We run overhead rural lines and need a fuse for pole-mounted transformers and branch lines. We want an outdoor drop-out fuse cutout: a single-pole fuse that opens by itself and hangs down where a lineman can see it.

1. Rating: 12 kV, 50 Hz, 100 A continuous. It must break 6.3 kA and withstand 75 kV impulse, 42 kV dry and 30 kV wet.
2. When the fuse link melts, the fuse holder must drop away from the pole by its own weight. It must come to rest at least 120° from closed and stay attached.
3. With the load off, a lineman must open it, close it and lift the holder out with a hook stick. Opening and closing may take no more than 150 N. The hook needs a 24 mm opening.
4. It takes our stock expulsion links, which have two stranded tails 2 to 5 mm thick. It may not pull on the link with more than 50 N in service. A new link is fitted on the ground with one spanner.
5. It bolts to a level crossarm face with two M12 bolts at 35 mm centres, one behind the other, front to back.
6. Each line conductor ends in a cable lug with an 8.4 mm hole.
7. The surface path from either live end to the earthed mounting is at least 200 mm.
8. One man carries it up the pole: no more than 7 kg.
9. Closed and mounted, it fits within 500 mm of height and 450 mm from front to back.
10. It stands in rain, sun and sleet, and must still latch and open.
11. We need 20,000 a year.

## Design

**What the holder has to survive**

Three cases set the sizes. Closed, it carries 100 A through contacts that need steady pressure, while the link may feel no more than 50 N. In a fault, the current peak tries to lift the contacts. After the fault, a holder of about 0.8 kg falls and has to be stopped. I estimate the fall at 2 J and the blow at 80 Nm about the hinge. The stick adds 150 N at the ring or the latch.

**One post, earthed at its waist**

Both ends are live and the mounting is earthed. Two posts on a steel back would do, but fired porcelain strays 3%. Posts 130 mm tall would each stray 4 mm, so the contact could stand 8 mm out, which is all the travel I can give it, unless both were ground to match. One post clamped at its middle puts both castings on one axis, and only its length matters.

The post is 306 mm long with a 60 mm core. Five sheds stand above the clamp and six below. The shorter half has 128 mm of plain length, and each shed adds about 22 mm of path: 128 + 5 × 22 = 238 mm. The core holds about 2 kg of porcelain, so a thicker one would soon eat into the 7 kg.

The mounting bar is cranked 15°, so the post leans outward on a level crossarm. The tube leans 8° more, 23° from plumb in all, and falls outward once released. The model stands at the same 15°, as a post at 30° would tip the mounting face 15° off level.

**Making a 50 N link hold the latch**

The link holds a small contact arm on top of the tube. The arm's blade stands behind a catch in the hood. When the link melts, the arm folds, the blade sinks below the catch and the holder drops.

The catch carries about 50 N, 33 mm above the arm's pivot. The contact leaf adds 50 N at 6 mm below it, and the arm's spring adds 160 Nmm. If the link ran straight down from its screw, 16 mm from the pivot, it would carry 2,110/16 = 132 N. So the arm has a nose that leads the link down the bore on a 49 mm lever: 2,110/49 = 43 N.

The catch overlaps the blade by 4.5 mm. The arm turns 25° and clears the catch at about 13°. For opening by hand, the hood lifts 16°, which raises the catch 13 mm and clears the blade by 8.5 mm.

**Contacts that follow and do not tire**

The upper contact must press with about 50 N and follow the blade as the arm folds. A 1 mm leaf, 30 mm wide, could do this alone at 6 × 50 × 56/(30 × 1²) = 560 MPa. A hard closing pushes it about 2 mm further and takes it to about 680 MPa, too close to its yield of 720 MPa. So a coil spring behind the leaf gives 40 N, and a guide pin inside the spring stops the leaf.

Both leaves are beryllium copper of 30 mm² section, with half of copper's conductivity. The upper one makes about 0.8 W at 100 A. Phosphor bronze would make about three times that. Each leaf is split into two fingers, because sharing the fault current halves the force that lifts them. The lower leaf is 1.5 mm thick and has a stainless leaf behind it.

**A hinge that lets go only when asked**

The holder's 10 mm trunnions lie in open hooks 11 mm wide, so the stick can lift it out as it hangs. As it rises, a curved runner on the lower ferrule passes under two keepers on the hinge with 0.5 mm of play. It then cannot jump out, and leans by about 1° at most.

After a fault the holder swings through plumb until its tube meets a hollowed tie at 200°, then hangs back at about 155°. The tie touches the tube 49 mm from the trunnions: 80/0.049 = 1.6 kN. The tube is 24 mm outside and 18 mm inside, so it sees 80,000/928 = 86 MPa. Its fibre liner has a 13 mm bore. The liner gives off gas that blows out of both ends and puts out the arc.

The same 80 Nm bends the hinge where its cheeks meet the root, and this hinge holds the holder over people's heads. So the two 4 mm gussets there must carry it even if the root between them gives no help. With a 12 mm fillet they would be 18 mm deep, foot included, and see 80,000/(8 × 18²/6) = 185 MPa, while the brass yields at about 120 MPa. With a 40 mm fillet they are 24.5 mm deep and see 80,000/(8 × 24.5²/6) = 100 MPa. The curve may add a tenth to that, which leaves less than a tenth to yield on an estimated blow, so their strength isn't shown. The larger fillet costs about 8 g of brass. Gussets 5 mm thick would see about 88 MPa, curve included, but they aren't in the model yet.

**Processes at 20,000 a year**

- **Post:** turned from clay, glazed and fired. This asks for round roots and no close fits. The ends are ground because the length sets the latch.
- **Support, hinge, hood, ferrules and arm:** investment cast brass CC754S. Hooks, tunnels, lugs and walls of 2 to 5 mm come out in one piece. Only joint faces, bores and threads are machined.
- **Saddle and bracket:** stamped steel, welded together, then hot-dip galvanised. Bend radii are at least one thickness.
- **Leaves and terminal clamps:** progressive dies. The contact leaves can be silvered and the clamps tinned on their joint faces.
- **Studs:** cold headed, with rolled threads, and set in Portland cement.
- **Tube and liner:** the tube is wound and cured over the liner, then its ferrule seats are turned.

**What is bought**

Screws, nuts, washers and rivets are standard parts. Both link screws are M6 with the same 10 mm hexagon, so one spanner changes a link. The fuse link is the stock consumable.

**Order of assembly**

1. Cement both studs into the post.
2. Weld the bracket to the saddle and clamp them to the waist with the sleeved U-bolt.
3. Build the upper contact: spring, leaf, hood and terminal on the support.
4. Build the lower contact on the hinge and bolt it to the lower stud.
5. Fit the ferrules, arm and link to the tube.
6. Hang the holder in the hooks and raise it.
7. Set the upper contact on its stud, line it up on the blade and tighten.

**Check against the brief**

1. Rating: to be tested. The smallest air gap to the clamp is about 120 mm. At a 15.8 kA peak I estimate 19 N of lift on each finger against 25 N of pressure, which is a thin margin. If the fingers lift in the test, they need more pressure, and the arm's nose a longer lever to spare the link.
2. Drop: met on angle, about 155°. Staying in the hooks needs a drop test. The blow puts about 110 MPa on the hinge's gussets by calculation, too near their yield of about 120 MPa for an estimated load. Before release they must go from 4 to 5 mm and the blow must be measured.
3. Stick: the ring opening is 27 mm, met. Lifting out and force are to be tested; I estimate 32 N to open, and 80 N to close, or 115 N with dry contacts.
4. Link: 43 N by calculation with the leaf at 50 N, to be tested. At 60 N, the top of the leaves' range, the catch also carries about 60 N and the link (60 × 39 + 160)/49 = 51 N, a miss. So the upper coil spring needs a force tolerance that rules this out. Tails of 2 to 5 mm fit under the screws, met: the thickest turns to 16.4 mm under an 18 mm washer. One spanner, met.
5. Crossarm: met, with two 12.5 mm holes at 35 mm.
6. Lugs: met, with an M8 stud at each end.
7. Surface path: met, about 238 mm, and about 230 mm on a post fired 3% small.
8. Mass: met, 6.0 kg.
9. Size: met, about 430 mm high and 400 mm front to back.
10. Weather: the hood covers the upper contact and the steel is zinc coated or stainless. Latching and opening in sleet are to be tested.
11. Volume: every process above suits 20,000 a year.

The main weak spot is the post's length. The latch accepts 301 to 307.5 mm, which is narrower than the firing scatter. Long posts are ground down; short ones need a further end pad or are rejected.

design.py (build123d, millimetres) builds the pieces and their assembly, and ends with product, the parts list, where each made piece names the folder of its shop programs. Its other words: bodies: what moves as one, the first standing still; joins: how the copies of a body hold; joints: a tree, each at 0 in the pose drawn; after: joints that move first; holds_by: the pair that keeps a setting, or hand, or load; stops: copies that meet at the end of a range; followers: pushed along until they touch; springs: their two ends; order: each copy with the way it comes from, and how far; show: about six seconds of the product at work; stands: false if it is held, hung or bolted down; mounted: what a wall, door or bench holds; along: threaded on before the wire is fixed; in_place: wound, tied or threaded where it sits; limbs: a latch, tab or flap that bends as part of its piece; yearly: how many are made in a year; spec: the ratings, loads, sizes and flows of such a product; turn: leaves its place by turning; tools: tool points with their payload. Part 1 of 2:

FILE: design.py
"""Outdoor drop-out fuse cutout with a duckbill latch, 12 kV 100 A."""
from collections import namedtuple
from math import acos, atan2, cos, degrees, hypot, radians, sin, tan

from build123d import *


LEAN, HEIGHT = 15, 75.7

# Insulator and studs
OVER_STUDS = 397
POST_L, CORE_R, SHED_R, SHED_PITCH = 306, 30, 47, 24
SHED_ROWS = [(14, 6), (192, 5)]  # height of the first shed, count
SHED_TIP_R, SHED_ROOT_R, SHED_TOP_ANGLE, SHED_UNDER_ANGLE = 4, 4.5, 25, 8
WAIST_Z = 164
CAVITY_D, CAVITY_L = 28, 40
KEY_R, KEY_DEPTHS, FLUTE_R, FLUTES = 2.5, (11, 23), 2, 4  # grooves and flutes key the cement against pull and twist
STUD_D, STUD_OUT, STUD_THREAD_L = 10, (OVER_STUDS - POST_L) / 2, 38
ROOT_L, ROOT_HEAD_D, ROOT_HEAD_H = 35, 21, 5  # the head spreads the pull of a nut at 15 Nm over the cement
PAD_D, PAD_T = 60, 2
FOOT_D, FOOT_H, PLATE_T, STUD_HOLE, CAST_R = 50, 4, 6, 11, 1
CAST_PLAY = 0.5  # between cast faces that run on each other

# Mounting
SADDLE_L, SADDLE_H, SADDLE_T, SADDLE_R, SADDLE_BACK, SADDLE_LEG = 86, 28, 3, 3, 50, 24
U_D, U_R, U_LEG, U_THREAD_L, M8_HOLE = 8, 34, 66, 24, 9
SLEEVE_D, SLEEVE_LEG = 14, 15
SLEEVE_BORE = 8.4
NOTCH_R, WAIST_GROOVE_R = 31.5, 7.5  # wider than what lies in them, as fired porcelain strays 3%
BRACKET_W, BRACKET_T, BRACKET_R, BRACKET_Z = 40, 6, 9, 5
BRACKET_ROOT, BRACKET_L, BRACKET_ANGLE, BRACKET_CORNER = 14, 86, 15, 8
MOUNT_HOLE, MOUNT_PITCH, MOUNT_END = 12.5, 35, 17

# Terminals: stud M8, for a cable lug; the bolt is screwed tight through the tapped tab, so it stays as the nut turns
TERMINAL_D, TERMINAL_L = 8, 35
BAR_W, TAB_ROOT, TAB_L, TAB_BOLT, UPPER_TAB_ANGLE, LOWER_TAB_ANGLE = 20, 12.5, 35, 26, 30, 22
CLAMP_L, CLAMP_W, CLAMP_H, CLAMP_T, CLAMP_R = 20, 29.5, 9, 2.5, 2

# Pivots and their springs
PIVOT_D, PIVOT_HOLE, LUG_R = 5, 5.2, 5
Coil = namedtuple("Coil", "wire radius turns pitch leg free")  # free: degrees that the loose spring unwinds
ARM_COIL, HOOD_COIL = Coil(1.2, 3.9, 3.5, 1.3, 20, -40), Coil(3, 6, 5.5, 3.1, 13.5, -24)
LEDGE, HOOD_LEDGE = (coil.radius + coil.wire / 2 for coil in (ARM_COIL, HOOD_COIL))  # from a pivot to the faces that its spring's legs lie on
SPRING_WIRE, SPRING_D, SPRING_L, SPRING_FREE, SPRING_COILS = 1.2, 10, 20, 32, 8

# Hinge, from the stud's axis and the plate's top
TRUNNION_AT, TRUNNION_D = (110, -21), 10
CHEEK_GAP, CHEEK_T, RIM_W, RIM_H, HINGE_PLATE_L = 31, 5, 3.5, 0.8, 80
HINGE_ROOT_T, HINGE_ROOT_L = 9, 28
GUSSET = [(-10, -HINGE_ROOT_T), (14, -19, 40), (24, -31), (24, -HINGE_ROOT_T)]  # the stopped fall bends the root here with 80 Nm
SLOT_W = TRUNNION_D + 2 * CAST_PLAY
SLOT_X0, SLOT_X1, SLOT_Z = TRUNNION_AT[0] - SLOT_W / 2, TRUNNION_AT[0] + SLOT_W / 2, TRUNNION_AT[1] + CAST_PLAY
CHEEK = [(14, 0), (14, -54, 53), (129, -54, 44), (129, 4, 2.5), (SLOT_X1, -13, 6), (SLOT_X1, SLOT_Z),
         (SLOT_X0, SLOT_Z), (SLOT_X0, -6, 10), (97, 12, 2.5), (88, 0, 6)]
WINDOW = [(39, -12, 6), (43, -40, 22), (86, -40, 7), (86, -12, 9)]
KEEPER_END, KEEPER_GAP = 101, 21  # the plate runs on beside the heel, over the carrier's runners
# The falling carrier swings through plumb and climbs until its tube meets the hollow of the tie
SWING, TIE_AT, TIE_T, TIE_H, TIE_R = 200, (15, 40), 14, 11, 2  # the tie's place is on the carrier as it lies there

# Carrier, from the foot of the tube's axis
TILT, TUBE_D, TUBE_L, LINER_L = 8, 24, 306, 308
SEAT_D, SEAT_CHAMFER, TUBE_BORE, LINER_D, BORE_D = 23, 0.5, 18, 17.8, 13
FERRULE_D, SOCKET_D, LOWER_L, UPPER_L, UPPER_Z, MOUTH_D = 30, 23.2, 25, 27, 275, 28
CORED_D, VENT_D, SOCKET_L = 21.5, 18.5, 31.2
HUB_AT, HUB_R, HUB_W, TRUNNION_L = (-29, -9), 8, CHEEK_GAP - 0.6, 47
# Curved runners round the hub slide between the cheeks and under the keepers: the rising carrier neither leans nor lifts
RUNNER_R, RUNNER_T, RUNNER_FROM, RUNNER_ARC, RUNNER_WEB = 18, 4, 120, 130, 6
HEEL_TIP, HEEL_TIP_R, HEEL_W, HEEL_HOLE_AT, HEEL_HOLE = (-50, 45), 2.5, 14, (-33, 20), 5
HEEL = [(-12, 3), (-12, 21), (-22, 21, 4), (-27, 30, 10), (-48.5, 47), (-52.5, 45), (-51, 12, 10), (-37, 0, 6), (-37, -9),
        (-21, -9), (-21, 3, 3)]
RING_AT, RING_D, RING_HOLE, RING_W, NECK_W, NECK_H = (39, 6), 34, 27, 9, 6.5, 9
NECK_R, PIP_AT, PIP_R = 5, (-13.5, 4), 3
PIVOT_AT = (-53, UPPER_L + LEDGE)
WEB_T, FLANGE_W, FLANGE_T = 4, 12, 3
WEB = [(-13, 7), (-13, UPPER_L), (-44, UPPER_L, 5), (-50, 33), PIVOT_AT, (-56, UPPER_L + 1), (-46, 22, 10)]
LOCK_Z, LOCK_D, LOCK_L = 12, 3, 10  # the tips bear on the tube, so the heads stand clear

# Contact arm, from its pivot; the blade stands parallel to the insulator
ARM_W, FORK_W, FORK_SPAN, FORK_ROOF, TRIP = 24, 16, (-11.5, 22), 6, 25
ARM = [(-17, -6), (-8, -4, 4), (4, -7.5, 5), (7, 3, 2), (31, 2, 1.5), (32, -LEDGE, 1), (37, -LEDGE, 1), (38.5, 6, 2),
       (18, 11, 30), (-11, 11, 6), (-20, 15)]
BLADE_FACE, BLADE_BACK, BLADE_FOOT, BLADE_SHOULDER, BLADE_TOP, BLADE_W, BLADE_TIP_W = -21.5, -17, -19, 18, 35, 20, 12
LINK_SCREW_X, LINK_SCREW_D, LINK_SCREW_L, LINK_HOLE_L = 16, 6, 16, 16  # both screws run down onto the thinnest link's tail
LINK_SEAT_Z, GROOVE_W, BOSS_D, BOSS_Z = 9, 19, 11, 0
NOSE_X, NOSE_R, NOSE_L, NOSE_W = 44.2, 2.5, 19, 10  # the link pulls over this nose straight down the bore, for a long lever
GROOVE_X = LINK_SCREW_X - GROOVE_W / 2
GROOVE = [(GROOVE_X, 16), (GROOVE_X, LINK_SEAT_Z), (NOSE_X, LINK_SEAT_Z), (NOSE_X, 16)]

# Two-tailed fuse link, drawn taut, with its element in the middle of the tube
TAIL_D, EYE_D, EYE_T, LOWER_SEAT_ANGLE = 5, 16.4, 5.2, 40
TAIL_R = NOSE_R + TAIL_D / 2
TAIL_X, TAIL_PARTS_Z = PIVOT_AT[0] + NOSE_X + TAIL_R, 298
SHEATH_D, SHEATH_L, SHEATH_X, SHEATH_RUN = 9, 60, -1.8, 100

# Contact leaves of 30 mm2, each split into two fingers that together press with 50 to 60 N; places run from their knees
LEAF_R, SPLIT_W = 3, 2
LEAF_SCREW_D, LEAF_SCREW_L, LEAF_HOLE, LEAF_SCREW_PITCH = 4, 10, 4.5, 10
EAR_L, EAR_H, EAR_CORNER, EAR_REACH = 16, 6, 2.5, 4.5
UPPER_W, UPPER_T, LOWER_W, LOWER_T = 30, 1, 20, 1.5
UPPER_SLOPE, UPPER_LEAF_L, UPPER_LIP, UPPER_LIP_ANGLE, UPPER_EAR, CONTACT_DROP = 60, 65, 6, 60, 47, 6
UPPER_KNEE, UPPER_FOOT, UPPER_SCREW, UPPER_SPLIT, BRIDGE_T = 30, 15, 8, 52, 12
SPRING_AT, DIMPLE_D, DIMPLE_H = 44, 5, 1.2
LOWER_SLOPE, LOWER_LEAF_L, LOWER_LIP, LOWER_LIP_ANGLE, LOWER_EAR, LOWER_R = 50, 54, 10, 15, 30, 7
LOWER_FOOT, LOWER_SCREW, LOWER_SPLIT, BACKING_T, BACKING_L = 26, 11, 24, 1, 50
UPPER_FREE, LOWER_FREE = -5.5, -4  # degrees by which the loose leaves are bent toward the carrier
WIPE = 8.5  # degrees that the upper leaf and its coil spring follow the blade: further than the catch holds it

# Upper support, from the stud's axis and the bar's underside
HOOD_AT, HEAD_X, HEAD_END, HEAD_W, LUG_GAP = (66, PLATE_T + HOOD_LEDGE), 52, 84, 34, 22
REST_L, REST_H = 7, 3  # the hood's skirt rests on this step
TUNNEL = [(HEAD_X, PLATE_T), (HEAD_END, PLATE_T), (HEAD_END, 22), (HEAD_X, 22)]
HAUNCH = [(15, 0), (15, -3.7), (62, -2), (72, 0)]
SPRING_POST = [(46, 1), (46, 0), (64, 0, 14), (71, -22), (78, -19), (74, 0, 2), (78, 0), (78, 1)]
SPRING_POST_W, CUP_D, CUP_L = 8, 13, 8
SPIGOT_D, SPIGOT_L, GUIDE_D, GUIDE_L = 7, 3, 5, 17  # the spring's guide pin stops the leaf in a hard closing

# Hood, from its pivot
HOOD_W, HOOD_T, HOOD_EDGE_R, HOOD_TAIL_L, HOOD_TAIL_W, HOOD_TAIL_Z = 40, 2.5, 10, 33, 22, 1.5
HOOD_TAIL = [(-HOOD_TAIL_L, HOOD_TAIL_Z), (-14.5, HOOD_TAIL_Z), (-14.5, HOOD_LEDGE), (-9, HOOD_LEDGE), (-9, 21), (-16, 9),
             (-HOOD_TAIL_L, HOOD_TAIL_Z + HOOD_T, 1.5)]
CREST = [(-40, -35, 12), (110, -35, 12), (110, 43, 12), (53, 0, 33), (-1, 39, 12)]
SKIRT_Z = REST_H - HOOD_AT[1]
SKIRT = [(-40, HOOD_TAIL_Z), (-14, HOOD_TAIL_Z, 2), (-14, SKIRT_Z, 3), (70, SKIRT_Z, 36), (82.5, 20)]
OVERLAP = 4.5  # of the catch on the blade
FUNNEL = [(38, 20), (42, 10, 2), (52, 10, 2), (76, 20)]  # seen from above: a wedge on each wall leads the blade to the catch


def at(point):
    return Pos(point[0], 0, point[1])


def along(point, length, angle):
    return point[0] + length * cos(radians(angle)), point[1] + length * sin(radians(angle))


def side_view(place):
    return place.position.X, place.position.Z


# Places on the upright insulator; the hinge is at the origin
FLIP, ACROSS = Rot(180, 0, 0), Rot(90, 0, 0)
POST = Pos(0, 0, FOOT_H + PAD_T)
POST_ENDS = [Pos(0, 0, POST_L), FLIP]
WAIST = POST * Pos(0, 0, WAIST_Z)
SUPPORT = POST * Pos(0, 0, POST_L + PAD_T + FOOT_H)
HOOD = SUPPORT * at(HOOD_AT)
CARRIER = at(TRUNNION_AT) * Rot(0, TILT, 0) * at(HUB_AT).inverse()
ARM_ON_CARRIER = Pos(0, 0, UPPER_Z) * at(PIVOT_AT)
PIVOT = CARRIER * ARM_ON_CARRIER
PIVOT_X, PIVOT_Z = side_view(PIVOT)
TIE = at(TRUNNION_AT) * Rot(0, TILT + SWING, 0) * at(HUB_AT).inverse() * at(TIE_AT)
LIFT = degrees(acos(-HOOD_LEDGE / hypot(HOOD_TAIL_Z, HOOD_TAIL_L)) - atan2(HOOD_TAIL_L, HOOD_TAIL_Z))  # until the tail meets the bar

# The crown of the upper leaf's lip touches the blade; the lower leaf lies on the heel's tip
CROWN = at((PIVOT_X + BLADE_FACE - LEAF_R - UPPER_T, PIVOT_Z - CONTACT_DROP))
LIP_START = UPPER_LEAF_L - (LEAF_R + UPPER_T / 2) * tan(radians(UPPER_LIP_ANGLE / 2))
LEAF_ON_SUPPORT = SUPPORT.inverse() * CROWN * Rot(0, UPPER_SLOPE, 0) * Pos(-LIP_START, 0, LEAF_R)
LEAF_FOOT = Pos(0, 0, UPPER_T / 2) * Rot(0, -UPPER_KNEE, 0) * Pos(0, 0, -UPPER_T / 2)
SPRING_SEAT = LEAF_ON_SUPPORT * Pos(SPRING_AT, 0, -SPRING_L)
OVERTRAVEL = degrees(atan2(SPRING_L - GUIDE_L - DIMPLE_H, SPRING_AT + GUIDE_D / 2))  # until the leaf meets the guide pin
TIP_X, TIP_Z = side_view(CARRIER * at(HEEL_TIP))
KNEE_X = TIP_X - (TIP_Z - LOWER_T / 2) / tan(radians(LOWER_SLOPE)) - (HEEL_TIP_R + LOWER_T / 2) / sin(radians(LOWER_SLOPE))
BACKING_KNEE = -(LOWER_T + BACKING_T) / 2 * tan(radians(LOWER_SLOPE / 2))

# Seats of screws, each on its own piece, with z pointing out
PAIR = [Pos(0, y, 0) for y in (-LEAF_SCREW_PITCH / 2, LEAF_SCREW_PITCH / 2)]
UPPER_LEAF_SEATS = [LEAF_ON_SUPPORT * LEAF_FOOT * Pos(-UPPER_SCREW, 0, 0) * p for p in PAIR]
LOWER_LEAF_SEATS = [Pos(KNEE_X - LOWER_SCREW, 0, 0) * p for p in PAIR]
UPPER_TAB = Pos(-TAB_ROOT, 0, 0) * Rot(0, UPPER_TAB_ANGLE, 0) * Pos(-TAB_BOLT, 0, PLATE_T)
LOWER_TAB = FLIP * Pos(-TAB_ROOT, 0, 0) * Rot(0, LOWER_TAB_ANGLE, 0) * Pos(-TAB_BOLT, 0, PLATE_T)
UPPER_LINK_SEAT = Pos(LINK_SCREW_X, 0, LINK_SEAT_Z)
LOWER_LINK_SEAT = at(HUB_AT) * Rot(0, 180 - LOWER_SEAT_ANGLE, 0) * Pos(0, 0, HUB_R + 0.5)
LOWER_LOCK = Pos(0, 0, LOCK_Z) * Rot(0, 90, 0) * Pos(0, 0, FERRULE_D / 2)
UPPER_LOCK = Rot(0, 0, 90) * LOWER_LOCK

# Standard parts
HEXAGONS = {6: (10, 4, 5.2), 8: (13, 5.3, 6.8), 10: (16, 6.4, 8.4)}  # across flats, head, nut
WASHERS = {6: (6.4, 18, 1.6), 8: (8.4, 16, 1.6), 10: (10.5, 20, 2)}  # bore, outside, thickness
SPRING_WASHERS = {4: (4.3, 9, 1), 6: (6.4, 14, 1.5), 8: (8.2, 16, 1.4), 10: (10.2, 18.1, 2.2)}  # conical, but for the split M10
PAN_HEADS = {3: (5.6, 2.4), 4: (8, 3.1)}
RIVET_HEAD_D, RIVET_HEAD_H = 8.8, 3

UP = (Align.CENTER, Align.CENTER, Align.MIN)
DOWN = (Align.CENTER, Align.CENTER, Align.MAX)


def outline(corners):
    """A polygon with rounded corners."""
    with BuildSketch() as shape:
        Polygon(*[corner[:2] for corner in corners], align=None)
        for x, y, radius in [corner for corner in corners if len(corner) == 3]:
            fillet(shape.vertices().sort_by_distance((x, y, 0))[0], radius)
    return shape.sketch


def slab(corners, width, mode=Mode.ADD):
    """Extrudes a side view evenly about the middle plane."""
    return extrude(Plane.XZ * outline(corners), width / 2, both=True, mode=mode)


def strip(middle, thickness, radius):
    """The edge view of bent sheet, from its middle line and inside radius."""
    with BuildSketch() as section:
        with BuildLine():
            FilletPolyline(*middle, radius=radius + thickness / 2)
        trace(line_width=thickness)
    return section.sketch


def ring(bore, outside, length):
    with BuildPart() as part:
        with BuildSketch():
            Circle(outside / 2)
            Circle(bore / 2, mode=Mode.SUBTRACT)
        extrude(amount=length)
    return part.part


def cavity():
    """The room for a stud's cement, down from an end of the porcelain."""
    with BuildPart() as part:
        Cylinder(CAVITY_D / 2, CAVITY_L, align=DOWN)
        fillet(part.edges().sort_by(Axis.Z)[0], SHED_ROOT_R)
        with Locations(*[(0, 0, -depth) for depth in KEY_DEPTHS]):
            Torus(CAVITY_D / 2 - 0.5, KEY_R)
        with PolarLocations(CAVITY_D / 2 - 0.5, FLUTES, 45):
            Cylinder(FLUTE_R, KEY_DEPTHS[-1], align=DOWN)
    return part.part


def make_insulator():
    def flank(angle):
        return SHED_TIP_R / cos(radians(angle)) + (SHED_R - SHED_TIP_R - CORE_R) * tan(radians(angle))

    above, below = flank(SHED_TOP_ANGLE), flank(SHED_UNDER_ANGLE)
    reach = (above + below) / (tan(radians(SHED_TOP_ANGLE)) + tan(radians(SHED_UNDER_ANGLE)))
    shed = [(CORE_R, -below, SHED_ROOT_R), (CORE_R + reach, above - reach * tan(radians(SHED_TOP_ANGLE)), SHED_TIP_R),
            (CORE_R, above, SHED_ROOT_R)]
    sheds = [(r, first + i * SHED_PITCH + z, radius) for first, count in SHED_ROWS for i in range(count) for r, z, radius in shed]
    with BuildPart() as part:
        with BuildSketch(Plane.XZ):
            add(outline([(0, 0), (CORE_R, 0, 1), *sheds, (CORE_R, POST_L, 1), (0, POST_L)]))
            with Locations((U_R - SLEEVE_D / 2 + WAIST_GROOVE_R, WAIST_Z)):
                Circle(WAIST_GROOVE_R, mode=Mode.SUBTRACT)  # groove for the sleeve
        revolve(axis=Axis.Z)
        with Locations(*POST_ENDS):
            add(cavity(), mode=Mode.SUBTRACT)
    return part.part


def make_stud():
    with BuildPart() as part:
        with Locations((0, 0, -ROOT_L)):
            Cylinder(STUD_D / 2, ROOT_L + STUD_OUT, align=UP)
            Cylinder(ROOT_HEAD_D / 2, ROOT_HEAD_H, align=UP)
        circles = part.edges().filter_by(GeomType.CIRCLE).sort_by(Axis.Z)
        fillet(circles[:-1], 0.5)
        chamfer(part.edges().sort_by(Axis.Z)[-1], 1)
    return part.part


def make_cement():
    with BuildPart() as part:
        add(cavity())
        add(make_stud(), mode=Mode.SUBTRACT)
    return part.part


def make_end_pad():
    return ring(STUD_HOLE, PAD_D, PAD_T)


def make_saddle():
    back, toe, half = SADDLE_T / 2 - SADDLE_BACK, SADDLE_LEG - SADDLE_BACK, (SADDLE_H - SADDLE_T) / 2
    with BuildPart() as part:
        with BuildSketch(Plane.XZ):
            add(strip([(toe, half), (back, half), (back, -half), (toe, -half)], SADDLE_T, SADDLE_R))
        extrude(amount=SADDLE_L / 2, both=True)
        with Locations((NOTCH_R - CORE_R, 0)):
            Cylinder(NOTCH_R, 2 * SADDLE_H, mode=Mode.SUBTRACT)
        with Locations(Plane.YZ.offset(back)), GridLocations(2 * U_R, 0, 2, 1):
            Hole(M8_HOLE / 2)
    return part.part


def make_bracket():
    knee = (-BRACKET_ROOT, -BRACKET_T / 2)
    tip = along(knee, -BRACKET_L, BRACKET_ANGLE)
    with BuildPart() as part:
        with BuildSketch(Plane.XZ):
            add(strip([(0, knee[1]), knee, tip], BRACKET_T, BRACKET_R))
        extrude(amount=BRACKET_W / 2, both=True)
        fillet(part.faces().sort_by(Axis.X)[0].edges().sort_by(SortBy.LENGTH)[:2], BRACKET_CORNER)
        with Locations(at(tip) * Rot(0, -BRACKET_ANGLE, 0)), Locations((MOUNT_END, 0), (MOUNT_END + MOUNT_PITCH, 0)):
            Hole(MOUNT_HOLE / 2)
    return part.part


def u_shape(leg, outside, bore=0):
    with BuildPart() as part:
        with BuildLine():
            Line((-leg, -U_R), (0, -U_R))
            CenterArc((0, 0), U_R, -90, 180)
            Line((0, U_R), (-leg, U_R))
        with BuildSketch(Plane.YZ.offset(-leg)), Locations((-U_R, 0)):
            Circle(outside / 2)
            if bore:
                Circle(bore / 2, mode=Mode.SUBTRACT)
        sweep()
    return part.part


def make_u_bolt():
    with BuildPart() as part:
        add(u_shape(U_LEG, U_D))
        chamfer(part.edges().group_by(Axis.X)[0], U_D / 10)
    return part.part


def make_sleeve():
    return u_shape(SLEEVE_LEG, SLEEVE_D, SLEEVE_BORE)


def terminal_bar(length, angle):
    """What support and hinge share: a round foot, a bar on it, and a slanted terminal tab."""
    throat, end = (along((-TAB_ROOT, 0), -reach, -angle) for reach in (PLATE_T, TAB_L))
    inside = (PLATE_T * tan(radians(angle / 2)) - TAB_ROOT, PLATE_T, 3)
    with BuildPart() as part:
        slab([(length, 0), (length, PLATE_T), inside, along(end, PLATE_T, 90 - angle), end, throat, (throat[0], 0)], BAR_W)
        fillet(part.faces().sort_by(Axis.X)[0].edges().sort_by(SortBy.LENGTH)[:2], 5)
        revolve(Plane.XZ * outline([(0, -FOOT_H), (FOOT_D / 2, -FOOT_H), (FOOT_D / 2, 0, 3), (0, 0)]), Axis.Z)
    return part.part


def make_support(machined=True):
    seat = [side_view(LEAF_ON_SUPPORT * LEAF_FOOT * Pos(x, 0, 0)) for x in (-2, -UPPER_FOOT)]
    with BuildPart() as part:
        add(terminal_bar(HEAD_X, UPPER_TAB_ANGLE))
        slab(HAUNCH, BAR_W)
        slab([(HEAD_X, 0), (HEAD_END, 0), (HEAD_END, PLATE_T), (HEAD_X, PLATE_T)], HEAD_W)
        with Locations((HEAD_END - REST_L / 2, 0)):
            Box(REST_L, HOOD_W, REST_H, align=UP)
        slab([(HOOD_AT[0] - LUG_R, PLATE_T), (HEAD_END, PLATE_T), *seat], UPPER_W)  # the leaf's seat bridges the hood's spring
        with BuildSketch(Plane.XZ), Locations(HOOD_AT):
            Circle(LUG_R)
            Rectangle(2 * LUG_R, HOOD_LEDGE, align=(Align.CENTER, Align.MAX))
        extrude(amount=HEAD_W / 2, both=True)
        slab(TUNNEL, LUG_GAP, Mode.SUBTRACT)
        slab(SPRING_POST, SPRING_POST_W)
        with Locations(SPRING_SEAT):
            Cylinder(CUP_D / 2, CUP_L, align=DOWN)
            Cylinder(SPIGOT_D / 2, SPIGOT_L, align=UP)
            Cylinder(GUIDE_D / 2, GUIDE_L, align=UP)
        if machined:
            Hole(STUD_HOLE / 2)
            with Locations(UPPER_TAB):
                Hole(TERMINAL_D / 2, PLATE_T)
            with Locations(at(HOOD_AT) * ACROSS):
                Hole(PIVOT_HOLE / 2)
            with Locations(*UPPER_LEAF_SEATS):
                Hole(LEAF_SCREW_D / 2, BRIDGE_T)
    return part.part


def make_hinge(machined=True):
    with BuildSketch() as cheek:
        add(outline(CHEEK))
        with Locations((TRUNNION_AT[0], SLOT_Z)):
            Circle(SLOT_W / 2, mode=Mode.SUBTRACT)
    with BuildPart() as plate:
        slab([CHEEK[0], (CHEEK[0][0], -PLATE_T), (KEEPER_END, -PLATE_T), (KEEPER_END, 0, 1.5)], CHEEK_GAP)
        with Locations(at(TRUNNION_AT) * ACROSS):
            Hole(RUNNER_R + RUNNER_T / 2 + CAST_PLAY)
        slab([(HINGE_PLATE_L, 0), (HINGE_PLATE_L, -PLATE_T), (KEEPER_END, -PLATE_T), (KEEPER_END, 0)], KEEPER_GAP, Mode.SUBTRACT)
    with BuildPart() as tie:
        with BuildSketch(Plane.XZ):
            RectangleRounded(TIE_T, TIE_H, TIE_R)
        extrude(amount=CHEEK_GAP / 2, both=True)
        with BuildSketch(Plane.XZ), Locations((TUBE_D / 2 - TIE_AT[0], 0)):
            RectangleRounded(CHEEK_GAP, TIE_H + TIE_R, 2 * TIE_R, align=(Align.MIN, Align.CENTER))
        revolve(axis=Axis((-TIE_AT[0] - CAST_PLAY, 0, 0), (0, 0, 1)), mode=Mode.INTERSECT)
    with BuildPart() as part:
        with BuildSketch(Plane.XZ.offset(CHEEK_GAP / 2)):
            add(cheek.sketch)
            add(outline(WINDOW), mode=Mode.SUBTRACT)
        extrude(amount=CHEEK_T)
        fillet(part.faces().sort_by(Axis.Y)[0].outer_wire().edges(), CAST_R)
        extrude(Plane.XZ.offset(CHEEK_GAP / 2) * outline(GUSSET), CHEEK_T - CAST_R, dir=(0, -1, 0))
        with BuildSketch(Plane.XZ.offset(CHEEK_GAP / 2 + CHEEK_T)):
            add(cheek.sketch)
            offset(amount=-RIM_W)
        extrude(amount=-RIM_H, mode=Mode.SUBTRACT)
        mirror(about=Plane.XZ)
        add(FLIP * terminal_bar(HINGE_PLATE_L, LOWER_TAB_ANGLE))
        add(plate.part)
        slab([(-TAB_ROOT, 0), (-TAB_ROOT, -HINGE_ROOT_T, 2), (HINGE_ROOT_L, -HINGE_ROOT_T), (HINGE_ROOT_L, 0)], CHEEK_GAP + 2 * (CHEEK_T - CAST_R))
        add(TIE * tie.part)
        if machined:
            Hole(STUD_HOLE / 2)
            with Locations(LOWER_TAB):
                Hole(TERMINAL_D / 2, PLATE_T)
            with Locations(*LOWER_LEAF_SEATS):
                Hole(LEAF_SCREW_D / 2, PLATE_T)
    return part.part


def hood_body(inset):
    """The hood's outer form, or the same so much further in."""
    with BuildPart() as part:
        with BuildSketch(Plane.XZ):
            add(outline(CREST))
            if inset:
                offset(amount=-inset)
        extrude(amount=HOOD_W / 2 - inset, both=True)
        fillet(part.faces().filter_by(Axis.Y).edges(), HOOD_EDGE_R - inset)
    return part.part


def make_hood(machined=True):
    x, z = side_view(HOOD.inverse() * at((PIVOT_X + BLADE_BACK, PIVOT_Z + BLADE_TOP - OVERLAP)))
    with BuildPart() as room:
        add(hood_body(HOOD_T))
        slab([(x, z + 30), (x, z), (x + 2, z, 2), (x + 15, z + 6, 10), (x + 32, z + 30)], HOOD_W, Mode.SUBTRACT)  # catch and ramp
        for wall in Pos(), FLIP:
            extrude(wall * outline(FUNNEL), HOOD_W, both=True, mode=Mode.SUBTRACT)
    with BuildPart() as part:
        add(hood_body(0))
        add(room.part, mode=Mode.SUBTRACT)
        slab([*SKIRT, (70, 40), (-40, 40)], 2 * HOOD_W, Mode.INTERSECT)
        slab(HOOD_TAIL, HOOD_TAIL_W)
        if machined:
            with Locations(ACROSS):
                Hole(PIVOT_HOLE / 2)
    return part.part


def ears(width, thickness):
    """Two stiffening ears, bent up from the edges of a leaf whose middle plane is z = 0."""
    y, top = width / 2 + EAR_REACH, EAR_H + thickness / 2
    with BuildPart() as part:
        with BuildSketch(Plane.YZ):
            add(strip([(-y, top), (-y, 0), (y, 0), (y, top)], thickness, LEAF_R))
        extrude(amount=EAR_L / 2, both=True)
        fillet(part.edges().filter_by(Axis.Y).group_by(Axis.Z)[-1], EAR_CORNER)
    return part.part


def slit():
    """Parts a leaf's tip in two fingers: sharing a fault current halves the force that lifts them"""
    with BuildPart() as part:
        with BuildSketch():
            SlotOverall(UPPER_LEAF_L, SPLIT_W, align=(Align.MIN, Align.CENTER))
        extrude(amount=2 * EAR_H, both=True)
    return part.part


def make_upper_leaf():
    knee, lip = (0, UPPER_T / 2), (UPPER_LEAF_L, UPPER_T / 2)
    with BuildPart() as part:
        with BuildSketch(Plane.XZ):
            add(strip([along(knee, -UPPER_FOOT, UPPER_KNEE), knee, lip, along(lip, UPPER_LIP, -UPPER_LIP_ANGLE)], UPPER_T, LEAF_R))
        extrude(amount=UPPER_W / 2, both=True)
        add(Pos(UPPER_EAR, 0, UPPER_T / 2) * ears(UPPER_W, UPPER_T))
        add(Pos(UPPER_SPLIT, 0, 0) * slit(), mode=Mode.SUBTRACT)
        for z, mode in (0, Mode.ADD), (UPPER_T, Mode.SUBTRACT):  # a dimple centres the spring
            with Locations((SPRING_AT, 0, z)):
                Cone(DIMPLE_D / 2, DIMPLE_D / 2 + DIMPLE_H, DIMPLE_H, align=DOWN, mode=mode)
        with Locations(LEAF_FOOT * Pos(-UPPER_SCREW, 0)), Locations(*PAIR):
            Hole(LEAF_HOLE / 2)
    return part.part


def make_lower_leaf():
    knee = (0, LOWER_T / 2)
    lip, slope = along(knee, LOWER_LEAF_L, LOWER_SLOPE), at(knee) * Rot(0, -LOWER_SLOPE, 0)
    with BuildPart() as part:
        with BuildSketch(Plane.XZ):
            add(strip([(-LOWER_FOOT, knee[1]), knee, lip, along(lip, LOWER_LIP, LOWER_SLOPE + LOWER_LIP_ANGLE)], LOWER_T, LOWER_R))
        extrude(amount=LOWER_W / 2, both=True)
        add(slope * Pos(LOWER_EAR, 0, 0) * FLIP * ears(LOWER_W, LOWER_T))
        add(slope * Pos(LOWER_SPLIT, 0, 0) * slit(), mode=Mode.SUBTRACT)
        with Locations((-LOWER_SCREW, 0)), Locations(*PAIR):
            Hole(LEAF_HOLE / 2)
    return part.part


def make_backing_leaf():
    knee = (BACKING_KNEE, BACKING_T / 2)
    with BuildPart() as part:
        with BuildSketch(Plane.XZ):
            add(strip([(-LOWER_FOOT, knee[1]), knee, along(knee, BACKING_L, LOWER_SLOPE)], BACKING_T, LOWER_R - BACKING_T))
        extrude(amount=LOWER_W / 2, both=True)
        with Locations((-LOWER_SCREW, 0)), Locations(*PAIR):
            Hole(LEAF_HOLE / 2)
    return part.part


def make_terminal_clamp():
    y, z = (CLAMP_W - CLAMP_T) / 2, CLAMP_T / 2
    with BuildPart() as part:
        with BuildSketch(Plane.YZ):
            add(strip([(-y, CLAMP_H), (-y, z), (y, z), (y, CLAMP_H)], CLAMP_T, CLAMP_R))
        extrude(amount=CLAMP_L / 2, both=True)
        Hole(M8_HOLE / 2)
    return part.part


def make_contact_spring():
    return ring(SPRING_D - 2 * SPRING_WIRE, SPRING_D, SPRING_L)


def coiled(coil):
    length = coil.turns * coil.pitch
    with BuildPart() as part:
        with BuildLine():
            helix = Helix(coil.pitch, length, coil.radius, center=(0, 0, -length / 2))
            leg = Line(helix @ 0 - Vector(0, coil.leg), helix @ 0)
            Line(helix @ 1, helix @ 1 - Vector(0, coil.leg))
        with BuildSketch(Plane(leg @ 0, z_dir=leg % 0)):
            Circle(coil.wire / 2)
        sweep()
    return part.part


def make_torsion_spring():
    return coiled(ARM_COIL)


def make_hood_spring():
    return coiled(HOOD_COIL)


def make_fuse_tube():
    with BuildPart() as part:
        Cylinder(SEAT_D / 2, TUBE_L, align=UP)
        chamfer(part.edges().filter_by(GeomType.CIRCLE), SEAT_CHAMFER)
        with Locations((0, 0, LOWER_L)):
            Cylinder(TUBE_D / 2, UPPER_Z - LOWER_L, align=UP)
        Hole(TUBE_BORE / 2)
    return part.part


def make_liner():
    return ring(BORE_D, LINER_D, LINER_L)


def make_lower_ferrule(machined=True):
    with BuildPart() as part:
        Cone(MOUTH_D / 2, FERRULE_D / 2, LOWER_L, align=UP)
        fillet(part.edges().filter_by(GeomType.CIRCLE), CAST_R)
        with BuildSketch(Plane.XZ):
            add(outline(HEEL))
            with Locations(HEEL_TIP):
                Circle(HEEL_TIP_R)
        extrude(amount=HEEL_W / 2, both=True)
        fillet(part.edges(Select.NEW), CAST_R)
        with BuildSketch(Plane.XZ):
            with BuildLine():
                arc = CenterArc(HUB_AT, RUNNER_R, RUNNER_FROM, RUNNER_ARC)
                Polyline(arc @ 0, HUB_AT, arc @ 1)
            make_face()
        extrude(amount=RUNNER_WEB / 2, both=True)
        with BuildSketch(Plane.XZ):
            SlotArc(arc.edge(), RUNNER_T)
        extrude(amount=HUB_W / 2, both=True)
        chamfer([edge for end in (0, -1) for edge in part.edges().group_by(Axis.Y)[end]], CAST_R)
        with Locations(at(HUB_AT) * ACROSS):
            Cylinder(HUB_R, HUB_W)
            Cylinder(TRUNNION_D / 2, TRUNNION_L)
        chamfer([part.edges().sort_by(Axis.Y)[end] for end in (0, -1)], 1)
        with Locations(LOWER_LINK_SEAT):
            Cylinder(WASHERS[LINK_SCREW_D][1] / 2, HUB_R, align=DOWN)
        Hole(CORED_D / 2)
        with Locations(at(HEEL_HOLE_AT) * ACROSS):
            Hole(HEEL_HOLE / 2)
        if machined:
            Hole(SOCKET_D / 2)
            with Locations(LOWER_LINK_SEAT):
                Hole(LINK_SCREW_D / 2, LINK_HOLE_L)
            with Locations(LOWER_LOCK):
                Hole(LOCK_D / 2, LOCK_L)
    return part.part


def make_upper_ferrule(machined=True):
    with BuildPart() as part:
        Cylinder(FERRULE_D / 2, UPPER_L, align=UP)
        fillet(part.edges().filter_by(GeomType.CIRCLE), CAST_R)
        Cylinder(MOUTH_D / 2, LINER_L - UPPER_Z, align=UP)
        fillet(part.edges().sort_by(Axis.Z)[-1], CAST_R)
        with BuildPart(at(RING_AT) * ACROSS) as pull_ring:
            add(Pos(0, 0, -RING_W / 2) * ring(RING_HOLE, RING_D, RING_W))
            fillet(pull_ring.edges().filter_by(GeomType.CIRCLE), CAST_R)
        with BuildSketch(Plane.XZ) as neck, Locations(RING_AT):
            Circle(RING_D / 2 - 0.2)
            Rectangle(RING_AT[0], NECK_H, align=(Align.MAX, Align.CENTER))
            fillet(neck.vertices().group_by(Axis.X)[1], NECK_R)
            Circle(RING_HOLE / 2 + CAST_R, mode=Mode.SUBTRACT)
        extrude(amount=NECK_W / 2, both=True)
        with Locations(at(PIP_AT)):
            Sphere(PIP_R)
        slab(WEB, WEB_T)
        with Locations((0, 0, UPPER_L)):
            Box(-PIVOT_AT[0] - 2 * LUG_R, FLANGE_W, FLANGE_T, align=(Align.MAX, Align.CENTER, Align.MAX))
        with Locations(at(PIVOT_AT) * ACROSS * Pos(0, 0, -WEB_T / 2)):  # the arm's spring lies beside this lug
            Cylinder(LUG_R, (WEB_T + FORK_W) / 2 - CAST_PLAY, align=UP)
        with Locations(at(PIVOT_AT) * Rot(0, -TRIP, 0) * Pos(-2, 0, FORK_ROOF)):  # stops the tripped arm
            Box(7, WEB_T, FORK_ROOF, align=(Align.MAX, Align.CENTER, Align.MAX))
        Hole(CORED_D / 2, SOCKET_L - 0.5)
        Hole(VENT_D / 2)
        if machined:
            Hole(SOCKET_D / 2, SOCKET_L)
            with Locations(at(PIVOT_AT) * ACROSS):
                Hole(PIVOT_HOLE / 2)
            with Locations(UPPER_LOCK):
                Hole(LOCK_D / 2, LOCK_L)
    return part.part


def make_contact_arm(machined=True):
    rear, front = FORK_SPAN
    with BuildPart() as part:
        slab(ARM, ARM_W)
        for top, width in (BLADE_SHOULDER, BLADE_W), (BLADE_TOP, BLADE_TIP_W):
            with BuildSketch(Plane.XZ):
                add(outline([(BLADE_FACE, top, 3), (BLADE_FACE, BLADE_FOOT, 1.5), (BLADE_BACK, BLADE_FOOT, 1.5), (BLADE_BACK, top, 0.8)]), rotation=TILT)
            extrude(amount=width / 2, both=True)
        slab([(rear, -10), (front, -10), (front, LEDGE), (LUG_R + 2, LEDGE), (LUG_R, FORK_ROOF), (rear, FORK_ROOF)], FORK_W, Mode.SUBTRACT)
        slab(GROOVE, GROOVE_W, Mode.SUBTRACT)
        with BuildSketch(Plane.XZ), Locations((NOSE_X - NOSE_L / 2, LINK_SEAT_Z - NOSE_R)):
            SlotCenterToCenter(NOSE_L, 2 * NOSE_R)
        extrude(amount=NOSE_W / 2, both=True)
        with Locations(UPPER_LINK_SEAT):
            Cylinder(BOSS_D / 2, LINK_SEAT_Z - BOSS_Z, align=DOWN)
        if machined:
            with Locations(UPPER_LINK_SEAT):
                Hole(LINK_SCREW_D / 2)
            with Locations(ACROSS):
                Hole(PIVOT_HOLE / 2)
    return part.part


def link_tail(seat, points):
    """A stranded tail from its turn round the screw on that seat through the points."""
    eye = seat * Pos(0, 0, EYE_T / 2)
    start = eye.position + (at(points[0]).position - eye.position).normalized() * (EYE_D / 2 - 1.5)
    with BuildPart() as part:
        with BuildLine():
            path = FilletPolyline(start, *[at(p).position for p in points], radius=TAIL_R)
        with BuildSketch(Plane(path @ 0, z_dir=path % 0)):
            Circle(TAIL_D / 2)
        sweep()
        add(seat * ring(WASHERS[LINK_SCREW_D][0], EYE_D, EYE_T))
    return part.part


def make_link_head():
    x, z = side_view(ARM_ON_CARRIER.inverse() * at((TAIL_X, TAIL_PARTS_Z)))
    return link_tail(UPPER_LINK_SEAT, [(x, LINK_SEAT_Z + EYE_T / 2), (x, z)])


def make_link_body():
    x, z = side_view(LOWER_LINK_SEAT * Pos(0, 0, EYE_T / 2))
    low, high = (LINER_L - SHEATH_L) / 2 - TAIL_R, (LINER_L + SHEATH_L) / 2 + TAIL_R
    with BuildPart() as part:
        add(link_tail(LOWER_LINK_SEAT, [(TAIL_X, z + (TAIL_X - x) * tan(radians(LOWER_SEAT_ANGLE))), (TAIL_X, low - SHEATH_RUN),
                                        (SHEATH_X, low), (SHEATH_X, high), (TAIL_X, high + SHEATH_RUN), (TAIL_X, TAIL_PARTS_Z)]))
        with Locations((SHEATH_X, 0, LINER_L / 2)):
            Cylinder(SHEATH_D / 2, SHEATH_L)  # the element and its two crimps, in their paper sheath
    return part.part


def hexagon(across, height):
    with BuildPart() as part:
        Cylinder(across * 0.58, height, align=UP)
        chamfer(part.edges().filter_by(GeomType.CIRCLE), across * 0.07)
        with BuildSketch():
            RegularPolygon(across / 2, 6, major_radius=False)
        extrude(amount=height, mode=Mode.INTERSECT)
    return part.part


def make_bolt(d, length):
    with BuildPart() as part:
        add(hexagon(*HEXAGONS[d][:2]))
        Cylinder(d / 2, length, align=DOWN)
        chamfer(part.edges().sort_by(Axis.Z)[0], 0.6)
    return part.part


def make_nut(d):
    with BuildPart() as part:
        add(hexagon(HEXAGONS[d][0], HEXAGONS[d][2]))
        Hole(d / 2)
    return part.part


def make_washer(d):
    return ring(*WASHERS[d])


def make_spring_washer(d):
    return ring(*SPRING_WASHERS[d])  # pressed flat


def make_pan_screw(d, length):
    across, height = PAN_HEADS[d]
    with BuildPart() as part:
        Cylinder(across / 2, height, align=UP)
        fillet(part.edges().sort_by(Axis.Z)[-1], height / 2)
        Cylinder(d / 2, length, align=DOWN)
        with Locations((0, 0, height)), PolarLocations(0, 2, angular_range=180):
            Box(d, d / 5, height / 2, align=DOWN, mode=Mode.SUBTRACT)
    return part.part


def make_rivet(grip):
    rim, crown = RIVET_HEAD_D / 2, RIVET_HEAD_H
    with BuildPart() as part:
        with BuildSketch(Plane.XZ):
            with BuildLine():
                TangentArc((0, crown), (rim, 0), tangent=(1, 0))
                Polyline((rim, 0), (PIVOT_D / 2, 0), (PIVOT_D / 2, -grip), (rim, -grip))
                TangentArc((0, -grip - crown), (rim, -grip), tangent=(1, 0))
                Line((0, crown), (0, -grip - crown))
            make_face()
        revolve(axis=Axis.Z)
    return part.part

# Places in the leaning product
POSE = Pos(0, 0, HEIGHT) * Rot(0, LEAN, 0)
ENDS = [POSE * POST * end for end in POST_ENDS]
STUD_SEATS = [end * Pos(0, 0, PAD_T + FOOT_H + plate) for end, plate in zip(ENDS, (PLATE_T, HINGE_ROOT_T))]
TABS = [POSE * SUPPORT * UPPER_TAB, POSE * LOWER_TAB]
M8_SEATS = TABS + [POSE * WAIST * Pos(-SADDLE_BACK, y, 0) * Rot(0, -90, 0) for y in (-U_R, U_R)]
LEAF_SEATS = [POSE * SUPPORT * seat * Pos(0, 0, UPPER_T) for seat in UPPER_LEAF_SEATS]
LEAF_SEATS += [POSE * seat * Pos(0, 0, LOWER_T + BACKING_T) for seat in LOWER_LEAF_SEATS]
LINK_SEATS = [POSE * seat * Pos(0, 0, EYE_T) for seat in (PIVOT * UPPER_LINK_SEAT, CARRIER * LOWER_LINK_SEAT)]
LINK_WASHER_TOPS = [seat * Pos(0, 0, WASHERS[LINK_SCREW_D][2]) for seat in LINK_SEATS]
LOCK_SEATS = [POSE * CARRIER * seat * Pos(0, 0, LOCK_L - (FERRULE_D - SEAT_D) / 2) for seat in (Pos(0, 0, UPPER_Z) * UPPER_LOCK, LOWER_LOCK)]
HOOD_SPRING = POSE * HOOD * ACROSS * Rot(0, 0, -90)
ARM_SPRING = POSE * PIVOT * Pos(0, (WEB_T + FORK_W) / 4, 0) * ACROSS * Rot(0, 0, 90)

if __name__ == "__main__":
    stud, cement, pad, clamp = make_stud(), make_cement(), make_end_pad(), make_terminal_clamp()
    assembly = Compound(children=[
        POSE * POST * make_insulator(),  # Insulator-1
        *[end * stud for end in ENDS],  # Stud
        *[end * cement for end in ENDS],  # Cement
        *[end * pad for end in ENDS],  # End pad
        POSE * WAIST * make_saddle(),  # Saddle-1
        POSE * WAIST * Pos(-SADDLE_BACK, 0, BRACKET_Z) * make_bracket(),  # Bracket-1
        POSE * WAIST * Pos((U_D - SLEEVE_BORE) / 2, 0, 0) * make_u_bolt(),  # U-bolt-1
        POSE * WAIST * make_sleeve(),  # Sleeve-1
        POSE * SUPPORT * make_support(),  # Support-1
        POSE * SUPPORT * LEAF_ON_SUPPORT * make_upper_leaf(),  # Upper leaf-1
        POSE * SUPPORT * SPRING_SEAT * make_contact_spring(),  # Contact spring-1
        POSE * HOOD * make_hood(),  # Hood-1
        POSE * HOOD * ACROSS * Pos(0, 0, HOOD_W / 2) * make_rivet(HOOD_W),  # Hood rivet-1
        HOOD_SPRING * make_hood_spring(),  # Hood spring-1
        ARM_SPRING * make_torsion_spring(),  # Torsion spring-1
        POSE * make_hinge(),  # Hinge-1
        POSE * Pos(KNEE_X, 0, 0) * make_lower_leaf(),  # Lower leaf-1
        POSE * Pos(KNEE_X, 0, LOWER_T) * make_backing_leaf(),  # Backing leaf-1
        *[seat * make_spring_washer(LEAF_SCREW_D) for seat in LEAF_SEATS],  # Spring washer M4
        *[seat * Pos(0, 0, SPRING_WASHERS[LEAF_SCREW_D][2]) * make_pan_screw(LEAF_SCREW_D, LEAF_SCREW_L) for seat in LEAF_SEATS],  # Leaf screw
        TABS[0] * Pos(0, 0, -PLATE_T) * FLIP * clamp,  # Terminal clamp-1
        TABS[1] * Pos(0, 0, -PLATE_T - CLAMP_T) * clamp,  # Terminal clamp-2
        *[tab * Pos(0, 0, -PLATE_T - CLAMP_T) * FLIP * make_bolt(TERMINAL_D, TERMINAL_L) for tab in TABS],  # Terminal bolt
        *[seat * make_washer(8) for seat in M8_SEATS],  # Washer M8
        *[seat * Pos(0, 0, WASHERS[8][2]) * make_spring_washer(8) for seat in M8_SEATS],  # Spring washer M8
        *[seat * Pos(0, 0, WASHERS[8][2] + SPRING_WASHERS[8][2]) * make_nut(8) for seat in M8_SEATS],  # Nut M8
        *[seat * make_washer(10) for seat in STUD_SEATS],  # Washer M10
        *[seat * Pos(0, 0, WASHERS[10][2]) * make_spring_washer(10) for seat in STUD_SEATS],  # Spring washer M10
        *[seat * Pos(0, 0, WASHERS[10][2] + SPRING_WASHERS[10][2]) * make_nut(10) for seat in STUD_SEATS],  # Nut M10
        POSE * CARRIER * make_fuse_tube(),  # Fuse tube-1
        POSE * CARRIER * make_liner(),  # Liner-1
        POSE * CARRIER * make_lower_ferrule(),  # Lower ferrule-1
        POSE * CARRIER * Pos(0, 0, UPPER_Z) * make_upper_ferrule(),  # Upper ferrule-1
        *[seat * make_pan_screw(LOCK_D, LOCK_L) for seat in LOCK_SEATS],  # Lock screw
        POSE * PIVOT * make_contact_arm(),  # Contact arm-1
        POSE * PIVOT * ACROSS * Pos(0, 0, ARM_W / 2) * make_rivet(ARM_W),  # Arm rivet-1
        POSE * PIVOT * make_link_head(),  # Link head-1
        POSE * CARRIER * make_link_body(),  # Link body-1
        *[seat * make_washer(LINK_SCREW_D) for seat in LINK_SEATS],  # Link washer
        *[seat * make_spring_washer(LINK_SCREW_D) for seat in LINK_WASHER_TOPS],  # Spring washer M6
        *[seat * Pos(0, 0, SPRING_WASHERS[LINK_SCREW_D][2]) * make_bolt(LINK_SCREW_D, LINK_SCREW_L) for seat in LINK_WASHER_TOPS],  # Link screw
    ])


def way(place, x=0, y=0, z=1):
    return (place * Pos(x, y, z)).position - place.position


def put(copy, direction, travel=40):
    return {"put": [copy], "from": direction, "travel": travel}


def nut_steps(size, number, seat):
    return [put(f"{kind} M{size}-{number}", way(seat)) for kind in ("Washer", "Spring washer", "Nut")]


def leaf_screw_steps(*numbers):
    return [put(f"{kind}-{n}", way(LEAF_SEATS[n - 1])) for n in numbers for kind in ("Spring washer M4", "Leaf screw")]


def leg_tip(place, coil, side):
    return (place * Pos(side * coil.radius, -coil.leg, -side * coil.turns * coil.pitch / 2)).position


ABOVE, OUTWARD, TUBE_WAY, FRONT = way(POSE), way(POSE, 1, 0, 0), way(POSE * CARRIER), (0, -1, 0)
TRUNNION = (POSE * at(TRUNNION_AT)).position
RING = (POSE * CARRIER * Pos(0, 0, UPPER_Z) * at(RING_AT)).position
BILL, STICK_FORCE = (POSE * HOOD * at((75, 14))).position, 150
HANGING = 170 - LEAN  # degrees from closed at which the carrier hangs plumb
CAST_BRASS = {"material": "brass CC754S", "finish": "brass"}
GALVANISED = {"material": "mild steel S235", "finish": "zinc steel"}
STAINLESS = {"material": "stainless spring steel 301", "finish": "stainless steel"}
FUSE_LINK = {"bought": "expulsion fuse link 12 kV 100 A, with two stranded tails", "material": "copper", "finish": "tin"}

product = {
    "name": "Drop-out fuse cutout 12 kV 100 A",
    "yearly": 20000,
    "pieces": {
        "Insulator": {"folder": "insulator", "material": "porcelain", "finish": "#3b2420 glaze"},
        "Stud": {"folder": "stud", "material": "cold-heading steel C10C", "finish": "zinc steel",
                 "threads": [{"male": True, "d": STUD_D, "pitch": 1.5, "from": (0, 0, STUD_OUT), "to": (0, 0, STUD_OUT - STUD_THREAD_L)}]},
        "Cement": {"folder": "cement", "material": "cement", "finish": "grey cement"},
        "End pad": {"folder": "end_pad", "material": "GPO-3 laminate", "finish": "#c4562a plastic"},
        "Saddle": {"folder": "saddle", **GALVANISED},
        "Bracket": {"folder": "bracket", "material": "structural steel S355", "finish": "zinc steel"},
        "U-bolt": {"folder": "u_bolt", **GALVANISED},
        "Sleeve": {"folder": "sleeve", "material": "PVC", "finish": "#3fa070 plastic"},  # hard tube: it bears the nuts' 4 Nm
        "Support": {"folder": "support", **CAST_BRASS},
        "Hood": {"folder": "hood", **CAST_BRASS},
        "Hinge": {"folder": "hinge", **CAST_BRASS},
        "Lower ferrule": {"folder": "lower_ferrule", **CAST_BRASS},
        "Upper ferrule": {"folder": "upper_ferrule", **CAST_BRASS},
        "Contact arm": {"folder": "contact_arm", **CAST_BRASS},
        # Both leaves are C17460 HT, a lean grade that conducts half as well as copper, yields at 720 MPa and bends at 1.5 t
        "Upper leaf": {"folder": "upper_leaf", "material": "beryllium copper", "finish": "copper"},
        "Lower leaf": {"folder": "lower_leaf", "material": "beryllium copper", "finish": "copper"},
        "Backing leaf": {"folder": "backing_leaf", **STAINLESS},
        "Terminal clamp": {"folder": "terminal_clamp", "material": "copper", "finish": "copper"},
        "Contact spring": {"folder": "contact_spring", **STAINLESS},
        "Torsion spring": {"folder": "torsion_spring", **STAINLESS},
        "Hood spring": {"folder": "hood_spring", **STAINLESS},
        # The tube is glass-epoxy and the liner vulcanised fibre
        "Fuse tube": {"folder": "fuse_tube", "material": "insulation winding", "finish": "#e6bc58 paint"},
        "Liner": {"folder": "liner", "material": "insulation winding", "finish": "#8a3520 plastic"},
        "Link head": {**FUSE_LINK, "grams": 11},
        "Link body": {**FUSE_LINK, "grams": 56},
        # The pivot rivets are named by their grip as set: they come 6 longer, and that is spun over without pinching
        "Hood rivet": {"bought": f"RIVET {PIVOT_D}x{HOOD_W}", "material": "brass C260", "finish": "brass"},
        "Arm rivet": {"bought": f"RIVET {PIVOT_D}x{ARM_W}", "material": "copper", "finish": "copper"},
        "Leaf screw": {"bought": f"ISO7045 M{LEAF_SCREW_D}x{LEAF_SCREW_L}", "material": "stainless steel 304", "finish": "stainless steel"},
        "Lock screw": {"bought": f"ISO7045 M{LOCK_D}x{LOCK_L}", "finish": "brass"},
        "Link screw": {"bought": f"ISO4017 M{LINK_SCREW_D}x{LINK_SCREW_L}", "finish": "brass"},
        "Link washer": {"bought": f"large washer ISO 7093 M{LINK_SCREW_D}", "material": "brass C260", "finish": "brass"},
        "Terminal bolt": {"bought": f"ISO4017 M{TERMINAL_D}x{TERMINAL_L}", "finish": "zinc steel"},
        **{f"Washer M{d}": {"bought": f"ISO7089 M{d}", "finish": "zinc steel"} for d in (8, 10)},
        **{f"Spring washer M{d}": {"bought": f"conical spring washer DIN 6796 {d}", **STAINLESS} for d in (4, 6)},
        "Spring washer M8": {"bought": "conical spring washer NF E 25-511 Z8", "material": "spring steel", "finish": "zinc steel"},
        "Spring washer M10": {"bought": "spring lock washer DIN 127 B10", "material": "spring steel", "finish": "zinc steel"},
        **{f"Nut M{d}": {"bought": f"ISO4032 M{d}", "finish": "zinc steel"} for d in (8, 10)},
    },
    "bodies": {
        "base": ["Insulator-1"],
        "hood": ["Hood-1", "Hood rivet-1"],
        "carrier": ["Fuse tube-1", "Liner-1", "Lower ferrule-1", "Upper ferrule-1", "Lock screw-1", "Lock screw-2",
                    "Torsion spring-1", "Link body-1", "Link washer-2", "Spring washer M6-2", "Link screw-2"],
        "arm": ["Contact arm-1", "Arm rivet-1", "Link head-1", "Link washer-1", "Spring washer M6-1", "Link screw-1"],
    },
    "joins": [
        *[[f"Cement-{n}", other, "glue"] for n in (1, 2) for other in ("Insulator-1", f"Stud-{n}")],  # Portland cement
        ["Bracket-1", "Saddle-1", "weld"],  # MAG fillets above and below the bar
        *[["Fuse tube-1", other, "glue"] for other in ("Liner-1", "Lower ferrule-1", "Upper ferrule-1")],
        ["Lock screw-1", "Upper ferrule-1", "glue"], ["Lock screw-2", "Lower ferrule-1", "glue"],  # locked by the same epoxy
    ],
    "joints": [
        {"name": "lift", "type": "hinge", "on": "base", "moves": "hood", "at": (POSE * HOOD).position, "axis": FRONT, "range": [0, LIFT]},
        # The link holds the arm until its element melts
        {"name": "trip", "type": "hinge", "on": "carrier", "moves": "arm", "at": (POSE * PIVOT).position, "axis": FRONT,
         "range": [0, TRIP], "holds_by": ["Link body-1", "Link head-1"]},
        # It also drops when the hood is lifted, closes half a degree past 0, and lifts out of its hooks as it hangs
        {"name": "drop", "type": "hinge", "on": "base", "moves": "carrier", "at": TRUNNION, "axis": (0, 1, 0),
         "range": [0, SWING], "after": {"trip": TRIP}, "holds_by": ["Hood-1", "Contact arm-1"]},
    ],
    "stops": [
        {"joint": "lift", "at": 0, "between": ["Hood-1", "Support-1"]},
        {"joint": "lift", "at": LIFT, "between": ["Hood-1", "Support-1"]},
        {"joint": "trip", "at": 0, "between": ["Contact arm-1", "Upper ferrule-1"]},
        {"joint": "trip", "at": TRIP, "between": ["Contact arm-1", "Upper ferrule-1"]},
        {"joint": "drop", "at": SWING, "between": ["Lower ferrule-1", "Hinge-1"]},
        {"joint": "wipe", "at": -OVERTRAVEL, "between": ["wipe", "Support-1"]},
    ],
    "limbs": [{"name": "wipe", "of": "Upper leaf-1", "box": [(0, -UPPER_W, -2 * EAR_H), (2 * UPPER_LEAF_L, UPPER_W, 2 * EAR_H)],
               "at": (POSE * SUPPORT * LEAF_ON_SUPPORT * Pos(0, 0, UPPER_T / 2)).position, "axis": FRONT, "range": [-OVERTRAVEL, WIPE]}],
    "followers": [{"joint": "lift", "between": ["Hood-1", "Contact arm-1"], "toward": -1},
                  {"joint": "wipe", "between": ["wipe", "Contact arm-1"], "toward": 1}],
    "springs": [
        {"copy": "Contact spring-1", "from": ["base", (POSE * SUPPORT * SPRING_SEAT).position],
         "to": ["wipe", (POSE * SUPPORT * SPRING_SEAT * Pos(0, 0, SPRING_L)).position]},
        {"copy": "Hood spring-1", "from": ["base", leg_tip(HOOD_SPRING, HOOD_COIL, 1)], "to": ["hood", leg_tip(HOOD_SPRING, HOOD_COIL, -1)]},
        {"copy": "Torsion spring-1", "from": ["carrier", leg_tip(ARM_SPRING, ARM_COIL, -1)], "to": ["arm", leg_tip(ARM_SPRING, ARM_COIL, 1)]},
    ],
